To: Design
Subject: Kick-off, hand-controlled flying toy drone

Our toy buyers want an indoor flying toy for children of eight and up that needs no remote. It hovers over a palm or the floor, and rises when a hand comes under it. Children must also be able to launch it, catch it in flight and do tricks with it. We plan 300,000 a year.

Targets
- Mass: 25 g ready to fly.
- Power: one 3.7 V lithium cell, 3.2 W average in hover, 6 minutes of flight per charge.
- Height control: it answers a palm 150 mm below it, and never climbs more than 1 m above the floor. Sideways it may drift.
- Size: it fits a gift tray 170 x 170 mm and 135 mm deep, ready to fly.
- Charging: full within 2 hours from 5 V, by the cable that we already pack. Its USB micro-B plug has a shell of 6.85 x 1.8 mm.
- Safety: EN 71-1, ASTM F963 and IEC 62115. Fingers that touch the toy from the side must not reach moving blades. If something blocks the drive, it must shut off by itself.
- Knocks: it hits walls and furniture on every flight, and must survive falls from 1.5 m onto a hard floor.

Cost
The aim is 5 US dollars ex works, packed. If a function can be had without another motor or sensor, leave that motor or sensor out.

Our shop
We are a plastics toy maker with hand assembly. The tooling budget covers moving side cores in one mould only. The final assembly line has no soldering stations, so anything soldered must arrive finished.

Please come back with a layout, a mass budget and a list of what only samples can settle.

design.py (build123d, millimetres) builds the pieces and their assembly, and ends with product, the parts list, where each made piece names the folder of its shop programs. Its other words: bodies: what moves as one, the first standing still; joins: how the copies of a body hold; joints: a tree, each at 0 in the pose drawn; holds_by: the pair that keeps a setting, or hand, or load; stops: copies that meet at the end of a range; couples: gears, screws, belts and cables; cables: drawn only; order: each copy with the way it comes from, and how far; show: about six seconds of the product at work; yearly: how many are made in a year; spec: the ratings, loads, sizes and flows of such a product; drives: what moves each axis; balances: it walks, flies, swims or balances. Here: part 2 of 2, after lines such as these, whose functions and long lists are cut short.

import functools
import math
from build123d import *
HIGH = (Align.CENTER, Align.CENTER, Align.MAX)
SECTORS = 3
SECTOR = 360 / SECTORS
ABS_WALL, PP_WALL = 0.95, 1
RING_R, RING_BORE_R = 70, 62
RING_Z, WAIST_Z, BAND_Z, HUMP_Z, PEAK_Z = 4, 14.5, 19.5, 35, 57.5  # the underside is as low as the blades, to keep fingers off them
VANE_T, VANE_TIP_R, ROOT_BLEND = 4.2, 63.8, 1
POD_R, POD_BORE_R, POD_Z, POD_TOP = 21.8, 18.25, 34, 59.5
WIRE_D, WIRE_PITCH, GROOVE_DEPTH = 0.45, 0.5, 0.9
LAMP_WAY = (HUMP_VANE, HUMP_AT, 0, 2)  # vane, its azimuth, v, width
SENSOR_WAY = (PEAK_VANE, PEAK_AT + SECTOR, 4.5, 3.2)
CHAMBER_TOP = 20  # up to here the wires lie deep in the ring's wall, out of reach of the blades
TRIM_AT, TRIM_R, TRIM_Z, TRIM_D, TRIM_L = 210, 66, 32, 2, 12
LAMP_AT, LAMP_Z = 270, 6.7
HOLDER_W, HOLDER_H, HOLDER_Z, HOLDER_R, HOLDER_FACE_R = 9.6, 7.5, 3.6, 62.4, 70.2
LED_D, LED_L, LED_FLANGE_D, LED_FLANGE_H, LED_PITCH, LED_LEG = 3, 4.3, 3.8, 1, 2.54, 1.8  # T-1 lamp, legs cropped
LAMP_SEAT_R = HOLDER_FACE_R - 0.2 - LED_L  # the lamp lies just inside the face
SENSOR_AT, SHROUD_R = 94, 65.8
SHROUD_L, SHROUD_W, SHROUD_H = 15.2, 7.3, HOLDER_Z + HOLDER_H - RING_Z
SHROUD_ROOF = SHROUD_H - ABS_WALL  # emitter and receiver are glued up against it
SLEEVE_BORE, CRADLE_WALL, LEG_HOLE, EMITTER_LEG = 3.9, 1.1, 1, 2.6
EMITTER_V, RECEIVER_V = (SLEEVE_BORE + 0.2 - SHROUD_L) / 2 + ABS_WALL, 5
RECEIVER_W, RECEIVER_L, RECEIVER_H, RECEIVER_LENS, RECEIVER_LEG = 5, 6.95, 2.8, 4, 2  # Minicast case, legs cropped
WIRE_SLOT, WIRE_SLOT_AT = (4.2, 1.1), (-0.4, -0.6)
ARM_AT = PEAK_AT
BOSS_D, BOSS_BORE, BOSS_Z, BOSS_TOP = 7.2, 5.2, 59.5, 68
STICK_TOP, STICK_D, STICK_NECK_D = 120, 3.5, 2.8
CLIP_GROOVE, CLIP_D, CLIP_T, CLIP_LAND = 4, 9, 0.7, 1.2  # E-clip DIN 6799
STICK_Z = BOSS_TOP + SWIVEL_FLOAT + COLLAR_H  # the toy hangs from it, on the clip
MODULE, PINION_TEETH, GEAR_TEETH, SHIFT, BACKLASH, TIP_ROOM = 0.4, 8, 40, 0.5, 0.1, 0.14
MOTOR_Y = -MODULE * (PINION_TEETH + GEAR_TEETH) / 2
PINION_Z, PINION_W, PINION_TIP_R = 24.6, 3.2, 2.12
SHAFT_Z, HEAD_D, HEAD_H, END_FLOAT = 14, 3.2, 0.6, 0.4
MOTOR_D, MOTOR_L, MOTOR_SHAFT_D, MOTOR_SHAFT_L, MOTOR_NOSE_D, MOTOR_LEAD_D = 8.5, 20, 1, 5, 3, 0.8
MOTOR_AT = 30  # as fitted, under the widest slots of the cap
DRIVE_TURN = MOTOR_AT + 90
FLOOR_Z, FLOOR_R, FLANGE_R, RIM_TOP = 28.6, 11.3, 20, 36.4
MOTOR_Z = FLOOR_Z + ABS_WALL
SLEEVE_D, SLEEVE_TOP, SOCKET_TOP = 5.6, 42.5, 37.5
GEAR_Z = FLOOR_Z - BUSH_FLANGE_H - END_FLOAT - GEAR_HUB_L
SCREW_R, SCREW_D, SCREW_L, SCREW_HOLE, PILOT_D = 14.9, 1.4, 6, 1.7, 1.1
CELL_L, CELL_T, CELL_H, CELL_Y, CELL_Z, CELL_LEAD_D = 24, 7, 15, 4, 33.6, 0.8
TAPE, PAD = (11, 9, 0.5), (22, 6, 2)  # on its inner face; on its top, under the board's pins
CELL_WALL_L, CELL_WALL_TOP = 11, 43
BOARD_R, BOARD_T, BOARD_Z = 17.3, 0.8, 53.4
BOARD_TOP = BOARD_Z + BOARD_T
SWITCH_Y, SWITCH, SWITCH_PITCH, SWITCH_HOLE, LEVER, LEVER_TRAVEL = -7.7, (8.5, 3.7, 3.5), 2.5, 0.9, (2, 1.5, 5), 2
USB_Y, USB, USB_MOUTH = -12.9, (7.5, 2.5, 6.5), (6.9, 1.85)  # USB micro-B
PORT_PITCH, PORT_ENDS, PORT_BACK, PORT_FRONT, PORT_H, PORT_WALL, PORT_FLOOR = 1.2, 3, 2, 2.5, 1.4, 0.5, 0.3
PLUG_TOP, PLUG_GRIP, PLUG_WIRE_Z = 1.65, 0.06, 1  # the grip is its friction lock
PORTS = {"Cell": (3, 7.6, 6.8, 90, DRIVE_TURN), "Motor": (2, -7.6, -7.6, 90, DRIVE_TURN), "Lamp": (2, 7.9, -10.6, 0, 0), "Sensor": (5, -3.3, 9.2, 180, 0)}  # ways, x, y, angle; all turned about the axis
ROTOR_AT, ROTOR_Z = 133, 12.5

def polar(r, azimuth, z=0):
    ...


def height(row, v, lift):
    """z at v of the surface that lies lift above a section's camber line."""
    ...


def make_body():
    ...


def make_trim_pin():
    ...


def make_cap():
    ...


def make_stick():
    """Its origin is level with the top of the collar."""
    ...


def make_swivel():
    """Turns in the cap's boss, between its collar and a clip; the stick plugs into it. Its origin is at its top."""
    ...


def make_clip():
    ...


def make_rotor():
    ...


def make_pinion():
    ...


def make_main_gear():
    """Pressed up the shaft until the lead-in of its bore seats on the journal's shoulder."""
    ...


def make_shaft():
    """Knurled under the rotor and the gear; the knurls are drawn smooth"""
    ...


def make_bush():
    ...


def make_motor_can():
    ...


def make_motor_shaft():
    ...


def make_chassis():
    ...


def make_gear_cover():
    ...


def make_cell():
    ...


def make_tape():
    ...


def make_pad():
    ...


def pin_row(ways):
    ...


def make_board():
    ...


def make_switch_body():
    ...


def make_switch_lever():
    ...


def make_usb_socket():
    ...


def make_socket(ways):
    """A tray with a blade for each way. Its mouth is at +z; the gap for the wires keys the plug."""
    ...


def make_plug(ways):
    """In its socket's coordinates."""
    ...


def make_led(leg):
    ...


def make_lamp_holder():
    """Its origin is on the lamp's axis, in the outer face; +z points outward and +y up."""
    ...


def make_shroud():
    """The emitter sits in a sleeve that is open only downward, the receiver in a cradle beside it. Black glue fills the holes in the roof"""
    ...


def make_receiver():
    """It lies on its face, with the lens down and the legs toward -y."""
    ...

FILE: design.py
def make_screw():
    with BuildPart() as screw:
        with BuildSketch(Plane.XZ):
            Polygon((0, -SCREW_L), (0.15, -SCREW_L), (SCREW_D / 2, 1.1 - SCREW_L), (SCREW_D / 2, 0), (1.35, 0), (1.35, 0.65), (0.95, 1.15), (0, 1.15), align=None)
        revolve()
        with Locations((0, 0, 1.15)):
            with PolarLocations(0, 2, 0, 180):
                Box(1.5, 0.3, 0.6, align=HIGH, mode=Mode.SUBTRACT)
    return screw.part


# Where the parts stand
UPSIDE_DOWN = Rot(0, 180, 0)
DRIVE = Rot(0, 0, DRIVE_TURN)
MOTOR = DRIVE * Location((0, MOTOR_Y, MOTOR_Z)) * UPSIDE_DOWN
LAMP = Plane((0, 0, LAMP_Z), x_dir=polar(1, LAMP_AT + 90), z_dir=polar(1, LAMP_AT)).location
SHROUD = Location(polar(SHROUD_R, SENSOR_AT, RING_Z), (0, 0, SENSOR_AT))
EMITTER = SHROUD * Location((0, EMITTER_V, SHROUD_ROOF - LED_FLANGE_H), (0, 0, 90)) * UPSIDE_DOWN
RECEIVER = SHROUD * Location((0, RECEIVER_V, SHROUD_ROOF - RECEIVER_H))
SOCKETS = {name: Rot(0, 0, turn) * Location((x, y, BOARD_TOP), (0, 0, angle)) for name, (_, x, y, angle, turn) in PORTS.items()}
UP, DOWN = (0, 0, 1), (0, 0, -1)


def lead(d, colour, *stations):
    """A wire through stations: a point, or a point and the way that it runs there."""
    stations = [s if isinstance(s, list) else [s] for s in stations]
    return {"d": d, "finish": f"{colour} plastic", "through": [["body", *([round(c, 2) for c in Vector(v)] for v in s)] for s in stations]}


def plug_entry(port, pin):
    """Where a wire runs into its plug, and which way."""
    point = SOCKETS[port] * Pos(pin_row(PORTS[port][0])[pin], -PORT_FRONT, PLUG_WIRE_Z)
    return [point.position, point.y_axis.direction]


def swung(stations, azimuth):
    return [[Vector(vector).rotate(Axis.Z, azimuth) for vector in station] for station in stations]


def along_groove(way, shift):
    """Up the ring's wall, inward under the vane and through the slot in the pod."""
    rows, azimuth, v, _ = way
    v += shift
    wall = math.sqrt((RING_BORE_R + GROOVE_DEPTH / 2) ** 2 - v ** 2)
    floor = [Vector(row[0], v, height(row, v, -VANE_T / 2 + GROOVE_DEPTH / 3)) for row in rows]
    slope = (floor[-2] - floor[-1]).normalized()
    corner = floor[-1] + (floor[-2] - floor[-1]) * ((floor[-1].X - wall) / (floor[-1].X - floor[-2].X))
    stations = [[corner - (0, 0, 2), Vector(UP)], [corner + slope * 2, slope], *([p] for p in floor[-2:0:-1]), [Vector(POD_BORE_R + 1.2, v, (floor[0].Z + floor[1].Z) / 2 - 0.5), Vector(-1, 0, 0)]]
    return swung(stations, azimuth)


def lamp_lead(pin, colour):
    """Soldered across a leg, it rises inside the ring's wall."""
    side, leg = 2 * pin - 1, LAMP_SEAT_R - LED_FLANGE_H - LED_LEG / 2
    over = BOARD_TOP + PLUG_WIRE_Z
    return lead(WIRE_D, colour, [(side * LED_PITCH / 2, -leg, LAMP_Z + 0.25), UP], [(side * 0.4, -leg, HOLDER_Z + HOLDER_H), UP], [(side * 0.4, -leg, CHAMBER_TOP - 6), UP],
                [(side * 0.4, -RING_BORE_R - GROOVE_DEPTH / 2, CHAMBER_TOP - 1), UP], *along_groove(LAMP_WAY, side * 0.4), [(side * 0.4, -16.8, BOARD_Z - 0.8), UP],
                [(3 + side * 0.4, -16.4 - side * 0.3, over + 0.2 - side * 0.2), (1, 0.2, 0)], plug_entry("Lamp", pin))


def sensor_lead(pin, colour):
    """Three from the receiver's legs, then two from the emitter's."""
    way = along_groove(SENSOR_WAY, (pin - 2) * WIRE_PITCH)
    foot = Vector(way[0][0].X, way[0][0].Y, CHAMBER_TOP - 0.5)
    if pin < 3:
        lean = (0, 0.3, 0.9)[pin]
        leg = SHROUD * Pos((pin - 1) * LED_PITCH, WIRE_SLOT_AT[1], SHROUD_ROOF - RECEIVER_H / 2 + 0.2)
        slot = SHROUD * Pos(1.1 * pin - 1.7, WIRE_SLOT_AT[1], SHROUD_H)
        start = [[leg.position, slot.position - leg.position], [slot.position, (0, -lean, 1)]]
    else:
        start = [[(EMITTER * Pos((3.5 - pin) * LED_PITCH, 0, -LED_FLANGE_H - EMITTER_LEG)).position, (-0.4, -0.5, 1)], [foot + (0.9, 0, -3.4), (-0.7, 0, 1)]]
    return lead(WIRE_D, colour, *start, [foot, UP], *way, [(foot.X, 16, BOARD_Z + 0.3), (0, -0.4, 1)], plug_entry("Sensor", pin))


def motor_lead(pin, colour):
    """Up through the board's notch, and over in an arch that lets the plug be lifted."""
    x, y = 1.8 * pin, MOTOR_Y + 0.3 * pin
    stations = [[(x - 0.9, y, MOTOR_Z + MOTOR_L - 0.4), (0.5, 0, 1)], [(x, y, BOARD_Z - 1.3 + 0.4 * pin), UP],
                [(x - 3.3, y + 1.1 + 0.3 * pin, BOARD_TOP + 1.2 + 0.6 * pin), (-1, 0.25, 0)]]
    return lead(MOTOR_LEAD_D, colour, *swung(stations, DRIVE_TURN), plug_entry("Motor", pin))


def cell_lead(pin, colour):
    y, z, bend = PORTS["Cell"][2] + (pin - 1) * 0.9, CELL_Z + CELL_H - 4, 3.6
    stations = [[(CELL_L / 2, y, z), (1, 0, 0)], [(CELL_L / 2 + bend, y, z + bend), UP], [(CELL_L / 2 + bend, y, BOARD_TOP + 1.2 - bend), UP], [(CELL_L / 2, y, BOARD_TOP + 1.2), (-1, 0, 0)]]
    return lead(CELL_LEAD_D, colour, *swung(stations, DRIVE_TURN), plug_entry("Cell", pin))


if __name__ == "__main__":
    bush, screw = make_bush(), make_screw()
    assembly = Compound(children=[
        Location() * make_body(),  # Body-1
        Location(polar(TRIM_R, TRIM_AT, TRIM_Z)) * make_trim_pin(),  # Trim pin-1
        Location() * make_cap(),  # Cap-1
        DRIVE * make_chassis(),  # Chassis-1
        DRIVE * make_gear_cover(),  # Gear cover-1
        Location((0, 0, STICK_Z)) * make_stick(),  # Stick-1
        Location((0, 0, STICK_Z)) * make_swivel(),  # Stick swivel-1
        Location((0, 0, BOSS_Z - CLIP_T)) * make_clip(),  # Swivel clip-1
        Location((0, 0, ROTOR_Z), (0, 0, ROTOR_AT)) * make_rotor(),  # Rotor-1
        Location((0, 0, SHAFT_Z)) * make_shaft(),  # Rotor shaft-1
        DRIVE * Location((0, 0, GEAR_Z), (0, 0, 180 / GEAR_TEETH)) * make_main_gear(),  # Main gear-1
        Location((0, 0, FLOOR_Z)) * UPSIDE_DOWN * bush,  # Bush-1
        Location((0, 0, SLEEVE_TOP)) * bush,  # Bush-2
        MOTOR * make_motor_can(),  # Motor can-1
        MOTOR * make_motor_shaft(),  # Motor shaft-1
        DRIVE * Location((0, MOTOR_Y, PINION_Z)) * make_pinion(),  # Pinion-1
        DRIVE * Location((0, CELL_Y, CELL_Z)) * make_cell(),  # Cell-1
        DRIVE * Location((0, CELL_Y, CELL_WALL_TOP - TAPE[1] / 2), (90, 0, 0)) * make_tape(),  # Cell tape-1
        DRIVE * Location((0, CELL_Y + CELL_T / 2, CELL_Z + CELL_H)) * make_pad(),  # Cell pad-1
        Location((0, 0, BOARD_Z)) * make_board(),  # Main board-1
        Location((0, SWITCH_Y, BOARD_TOP)) * make_switch_body(),  # Switch body-1
        Location((-LEVER_TRAVEL / 2, SWITCH_Y, BOARD_TOP + SWITCH[2] - 1)) * make_switch_lever(),  # Switch lever-1
        Location((0, USB_Y, BOARD_TOP)) * make_usb_socket(),  # Charging socket-1
        SOCKETS["Cell"] * make_socket(PORTS["Cell"][0]),  # Cell socket-1
        SOCKETS["Cell"] * make_plug(PORTS["Cell"][0]),  # Cell plug-1
        SOCKETS["Motor"] * make_socket(PORTS["Motor"][0]),  # Motor socket-1
        SOCKETS["Motor"] * make_plug(PORTS["Motor"][0]),  # Motor plug-1
        SOCKETS["Lamp"] * make_socket(PORTS["Lamp"][0]),  # Lamp socket-1
        SOCKETS["Lamp"] * make_plug(PORTS["Lamp"][0]),  # Lamp plug-1
        SOCKETS["Sensor"] * make_socket(PORTS["Sensor"][0]),  # Sensor socket-1
        SOCKETS["Sensor"] * make_plug(PORTS["Sensor"][0]),  # Sensor plug-1
        LAMP * Location((0, 0, HOLDER_FACE_R)) * make_lamp_holder(),  # Lamp holder-1
        LAMP * Location((0, 0, LAMP_SEAT_R)) * make_led(LED_LEG),  # Ring lamp-1
        SHROUD * make_shroud(),  # Sensor shroud-1
        EMITTER * make_led(EMITTER_LEG),  # Infrared emitter-1
        RECEIVER * make_receiver(),  # Infrared receiver-1
        *[Location(polar(SCREW_R, ARM_AT + k * SECTOR, BOARD_Z - ABS_WALL)) * UPSIDE_DOWN * screw for k in range(SECTORS)],  # Screw
    ])

RATIO = GEAR_TEETH / PINION_TEETH
MOTOR_UNIT = "coreless motor 8.5 x 20, shaft 1 with knurled end, 3.7 V, 46000 rpm"
SWITCH_UNIT = "slide switch SS-12D00, SPDT, 8.5 x 3.7, 0.5 A, 2 mm travel, lever 5, cropped pins"
BLUE, BLACK, PALE = "#0a84f0 plastic", "#1c1c1e plastic", "#dcdcd6 plastic"
SCREWS = [f"Screw-{k + 1}" for k in range(SECTORS)]

product = {
    "name": "Hand-controlled flying toy drone",
    "yearly": 300000,
    "pieces": {
        "Body": {"folder": "body", "material": "foam", "finish": "#232324 plastic"},
        "Cap": {"folder": "cap", "material": "PP", "finish": BLUE},
        "Chassis": {"folder": "chassis", "material": "ABS", "finish": BLACK},
        "Gear cover": {"folder": "gear_cover", "material": "PP", "finish": BLACK},
        "Stick": {"folder": "stick", "material": "PA6", "finish": PALE},
        "Stick swivel": {"folder": "swivel", "material": "acetal (POM)", "finish": PALE},
        "Rotor": {"folder": "rotor", "material": "PP", "finish": BLUE},
        "Rotor shaft": {"folder": "shaft", "material": "stainless steel 304", "finish": "steel"},
        "Main gear": {"folder": "main_gear", "material": "acetal (POM)", "finish": "white plastic"},
        "Pinion": {"folder": "pinion", "material": "PA6", "finish": "white plastic"},
        "Lamp holder": {"folder": "lamp_holder", "material": "ABS", "finish": BLACK},
        "Sensor shroud": {"folder": "shroud", "material": "ABS", "finish": BLACK},
        "Main board": {"folder": "board", "material": "FR4", "finish": "green plastic"},
        "Cell tape": {"bought": "double-sided foam tape pad 11 x 9 x 0.5", "material": "foam", "finish": "white plastic", "grams": 0.02},
        "Cell pad": {"bought": "self-adhesive foam pad 22 x 6 x 2", "material": "foam", "finish": "black plastic", "grams": 0.02},
        "Bush": {"bought": "flanged sintered bush 2 x 3.5 x 3, flange 4.5 x 0.5", "material": "sintered bronze", "finish": "bronze", "grams": 0.15},
        "Motor can": {"bought": MOTOR_UNIT, "material": "steel, nickel plated", "finish": "nickel", "grams": 5.47},
        "Motor shaft": {"bought": MOTOR_UNIT, "material": "stainless steel", "finish": "steel", "grams": 0.18},
        "Cell": {"bought": "lithium polymer pouch cell 701522, 3.7 V, 0.15 Ah, 20 C, with protection board and thermistor", "material": "foil pouch, lithium polymer", "finish": "silver foil", "grams": 4.2},
        "Switch body": {"bought": SWITCH_UNIT, "material": "zinc steel", "finish": "zinc steel", "grams": 0.24},
        "Switch lever": {"bought": SWITCH_UNIT, "material": "pom", "finish": "white plastic", "grams": 0.04},
        "Charging socket": {"bought": "USB micro-B socket, upright, 5 V 1.8 A", "material": "stainless steel", "finish": "steel", "grams": 0.3},
        **{f"{port} socket": {"bought": f"Pico-EZmate header 78171, {ways} ways, 2.5 A", "material": "PA6", "finish": "black plastic", "grams": round(0.01 * (ways + 1), 2)} for port, (ways, *_) in PORTS.items()},
        **{f"{port} plug": {"bought": f"Pico-EZmate plug 78172, {ways} ways, keyed, 2.5 A", "material": "PA6", "finish": "ivory plastic", "grams": round(0.01 * ways, 2)} for port, (ways, *_) in PORTS.items()},
        "Ring lamp": {"bought": "LED 3 mm, red, 2 V 20 mA", "material": "epoxy", "finish": "#8a1016 plastic", "grams": 0.08},
        "Infrared emitter": {"bought": "infrared LED 3 mm, 940 nm, 1.3 V 100 mA", "material": "epoxy", "finish": "#3a4468 plastic", "grams": 0.08},
        "Infrared receiver": {"bought": "infrared receiver TSSP58038, fixed gain, 38 kHz, 2.5 to 5.5 V, cropped leads", "material": "epoxy", "finish": "black plastic", "grams": 0.2},
        "Trim pin": {"bought": f"ISO2338 {TRIM_D}x{TRIM_L}"},
        "Swivel clip": {"bought": "DIN6799 4"},
        "Screw": {"bought": "TAPPING 1.4x6"},
    },
    # The stick stands still only while it is held
    "bodies": {
        "stick": ["Stick-1", "Stick swivel-1", "Swivel clip-1"],
        "body": [f"{name}-1" for name in ("Body", "Trim pin", "Cap", "Chassis", "Gear cover", "Motor can", "Cell", "Cell tape", "Cell pad", "Main board", "Switch body", "Charging socket", "Lamp holder", "Ring lamp", "Sensor shroud", "Infrared emitter", "Infrared receiver")]
        + [f"{port} {part}-1" for port in PORTS for part in ("socket", "plug")] + ["Bush-1", "Bush-2", *SCREWS],
        "rotor": ["Rotor-1", "Rotor shaft-1", "Main gear-1"],
        "motor shaft": ["Motor shaft-1", "Pinion-1"],
        "switch lever": ["Switch lever-1"],
    },
    # The plugs' "press" is a friction lock that pulls out; the tape's "glue" is its own coat, the foam's a contact adhesive for polypropylene
    "joins": [
        ["Bush-1", "Chassis-1", "press"], ["Bush-2", "Chassis-1", "press"], ["Motor can-1", "Chassis-1", "press"], ["Gear cover-1", "Chassis-1", "snap"],
        ["Main gear-1", "Rotor shaft-1", "press"], ["Rotor-1", "Rotor shaft-1", "press"], ["Pinion-1", "Motor shaft-1", "press"],
        ["Stick-1", "Stick swivel-1", "snap"], ["Cell tape-1", "Chassis-1", "glue"], ["Cell-1", "Cell tape-1", "glue"], ["Cell pad-1", "Cell-1", "glue"],
        ["Switch body-1", "Main board-1", "solder"], ["Charging socket-1", "Main board-1", "solder"],
        *([f"{port} socket-1", "Main board-1", "solder"] for port in PORTS), *([f"{port} plug-1", f"{port} socket-1", "press"] for port in PORTS),
        ["Ring lamp-1", "Lamp holder-1", "glue"], ["Lamp holder-1", "Body-1", "glue"], ["Trim pin-1", "Body-1", "glue"],
        ["Infrared emitter-1", "Sensor shroud-1", "glue"], ["Infrared receiver-1", "Sensor shroud-1", "glue"], ["Sensor shroud-1", "Body-1", "glue"],
    ],
    # The body has no drive of its own: the rotor's reaction spins it at about 850 rpm
    # It is balanced in two planes: motor against cell and trim pin, level with the centre of gravity, and lamp against sensor in the ring
    "joints": [
        {"name": "body spin", "type": "hinge", "on": "stick", "moves": "body", "at": [0, 0, STICK_Z], "axis": [0, 0, 1]},
        {"name": "rotor", "type": "hinge", "on": "body", "moves": "rotor", "at": [0, 0, FLOOR_Z], "axis": [0, 0, -1]},
        {"name": "motor", "type": "hinge", "on": "body", "moves": "motor shaft", "at": list(MOTOR.position), "axis": [0, 0, -1]},
        {"name": "switch", "type": "slide", "on": "body", "moves": "switch lever", "at": [0, SWITCH_Y, BOARD_TOP + SWITCH[2]], "axis": [1, 0, 0], "range": [0, LEVER_TRAVEL], "holds_by": ["Switch lever-1", "Switch body-1"]},
    ],
    "stops": [{"joint": "switch", "at": end, "between": ["Switch lever-1", "Switch body-1"]} for end in (0, LEVER_TRAVEL)],
    "couples": [{"follows": "motor", "drive": "rotor", "ratio": -RATIO, "between": ["Pinion-1", "Main gear-1"]}],
    # 0.77 mN m an ampere, through 5 to 1 at 88 %: 1.35 A lasting, 2 A at peak
    # At 3.7 V the rotor makes 5,100 rpm in the air and 6,000 against the body, and its blades lift 39 g; 29 g hover on 3.5 mN m, down to 3.1 V
    "drives": [{"joint": "rotor", "by": ["Motor can-1", "Motor shaft-1"], "rated": 0.004, "peak": 0.006, "speed": 36000, "brake": False}],
    "balances": True,  # it flies
    # VBAT: the cell, 3.0 to 4.2 V, 3 A at most, through its protection board and the self-resetting fuse F1, which holds 2 A; red and black leads, white for its thermistor
    # VBUS: the charging socket, 5 V, 0.13 A, to the charger U2, which fills the cell at 0.13 A
    # VCC: VBAT through the slide switch, 0.04 A, to the controller U1 and the sensor; switched off, R2 holds the motor's gate low
    # Motor: VBAT, 1.1 A in hover and 2 A at peak, pulsed by the MOSFET Q1 with the diode D1 across it; red and blue leads
    # Blocked, its winding of 0.65 ohm would draw 4.4 A. U1 reads the current at the shunt R12: 50 mV at 2 A, and 0.45 V through R9 on the charger
    # Ring lamp: 11 mA from U1 through R4; red and black leads under the front vane
    # Infrared emitter: 7.5 mA at 38 kHz from VCC through R11, which sets the echo's reach to about half a metre; switched by Q2; orange and blue leads under the rear vane
    # Infrared receiver: 0.7 mA from VCC through R5 and C4, its output to U1; red, black and yellow leads beside them
    # U1 needs a program, which is no part of this design: it sets the power by the echo, holds the current to 2 A, and cuts it after 0.3 s of stall, at 3.1 V and on the charger
    # All of it turns with the body, so that no lead crosses a joint
    "cables": [
        *(cell_lead(pin, colour) for pin, colour in enumerate(("red", "black", "white"))),
        *(motor_lead(pin, colour) for pin, colour in enumerate(("red", "blue"))),
        *(lamp_lead(pin, colour) for pin, colour in enumerate(("black", "red"))),
        *(sensor_lead(pin, colour) for pin, colour in enumerate(("red", "black", "yellow", "orange", "blue"))),
    ],
    "order": [
        {"put": ["Body-1"]},
        {"put": ["Trim pin-1"], "from": [0, 0, -1], "travel": 48},
        # lamp and sensor come with their leads, which are glued into the grooves and led up the slots; the plugs wait over the pod's rim
        {"group": "lamp", "steps": [{"put": ["Lamp holder-1"]}, {"put": ["Ring lamp-1"], "from": [0, 1, 0], "travel": 12}]},
        {"put": ["@lamp"], "from": [0, 0, -1], "travel": 12},
        {"group": "sensor", "steps": [{"put": ["Sensor shroud-1"]}, {"put": ["Infrared emitter-1", "Infrared receiver-1"], "from": [0, 0, -1], "travel": 12}]},
        {"put": ["@sensor"], "from": [0, 0, -1], "travel": 12},
        {"group": "motor", "steps": [{"put": ["Motor can-1", "Motor shaft-1"]}, {"put": ["Pinion-1"], "from": [0, 0, -1], "travel": 8}]},
        {"group": "board", "steps": [
            {"put": ["Main board-1"]},
            {"put": [f"{port} socket-1" for port in PORTS], "from": [0, 0, 1], "travel": 8},
            {"put": ["Switch body-1", "Switch lever-1"], "from": [0, 0, 1], "travel": 8},
            {"put": ["Charging socket-1"], "from": [0, 0, 1], "travel": 8}]},
        {"group": "drive", "steps": [
            {"put": ["Chassis-1"]},
            {"put": ["Bush-1"], "from": [0, 0, -1], "travel": 8},
            {"put": ["Bush-2"], "from": [0, 0, 1], "travel": 15},
            {"put": ["Rotor shaft-1"], "from": [0, 0, 1], "travel": 42},
            {"put": ["Main gear-1"], "from": [0, 0, -1], "travel": 16},  # with an anvil on the shaft's head
            {"put": ["@motor"], "from": [0, 0, 1], "travel": 32},
            {"put": ["Gear cover-1"], "from": [0, 0, -1], "travel": 20},
            {"put": ["Cell tape-1"], "path": [list(polar(3, MOTOR_AT + 180)), [0, 0, 22]]},
            {"put": ["Cell-1"], "path": [list(polar(0.8, MOTOR_AT + 180)), [0, 0, 24]]},
            {"put": ["Cell pad-1"], "from": [0, 0, 1], "travel": 8},
            {"put": ["@board"], "from": [0, 0, 1], "travel": 15},
            {"put": ["Motor plug-1", "Cell plug-1"], "from": [0, 0, 1], "travel": 4}]},
        {"put": ["@drive"], "from": [0, 0, -1], "travel": 65},
        {"put": ["Lamp plug-1", "Sensor plug-1"], "from": [0, 0, 1], "travel": 6},
        {"group": "cap", "steps": [{"put": ["Cap-1"]}, {"put": ["Stick swivel-1"], "from": [0, 0, 1], "travel": 14}, {"put": ["Swivel clip-1"], "path": [[-5.5, 0, 0], [0, 0, -22]]}]},
        {"put": ["@cap"], "from": [0, 0, 1], "travel": 25},
        {"put": SCREWS, "from": [0, 0, -1], "travel": 60},
        {"put": ["Rotor-1"], "from": [0, 0, -1], "travel": 22},  # with a pin of 2 mm down the swivel's bore, on the shaft's head
        {"put": ["Stick-1"], "from": [0, 0, 1], "travel": 16},
    ],
    "show": [
        {"move": {"switch": LEVER_TRAVEL}, "seconds": 0.6},
        {"light": True, "seconds": 0.4},
        {"move": {"rotor": 1080, "body spin": 180}, "seconds": 2},
        {"move": {"rotor": 4320, "body spin": 720}, "seconds": 3, "steady": True},
    ],
    "spec": {"grams": 25, "size": [None, None, STICK_TOP], "volts": 3.7, "watts": 3.2, "run_hours": 0.1, "use": "toy"},
}
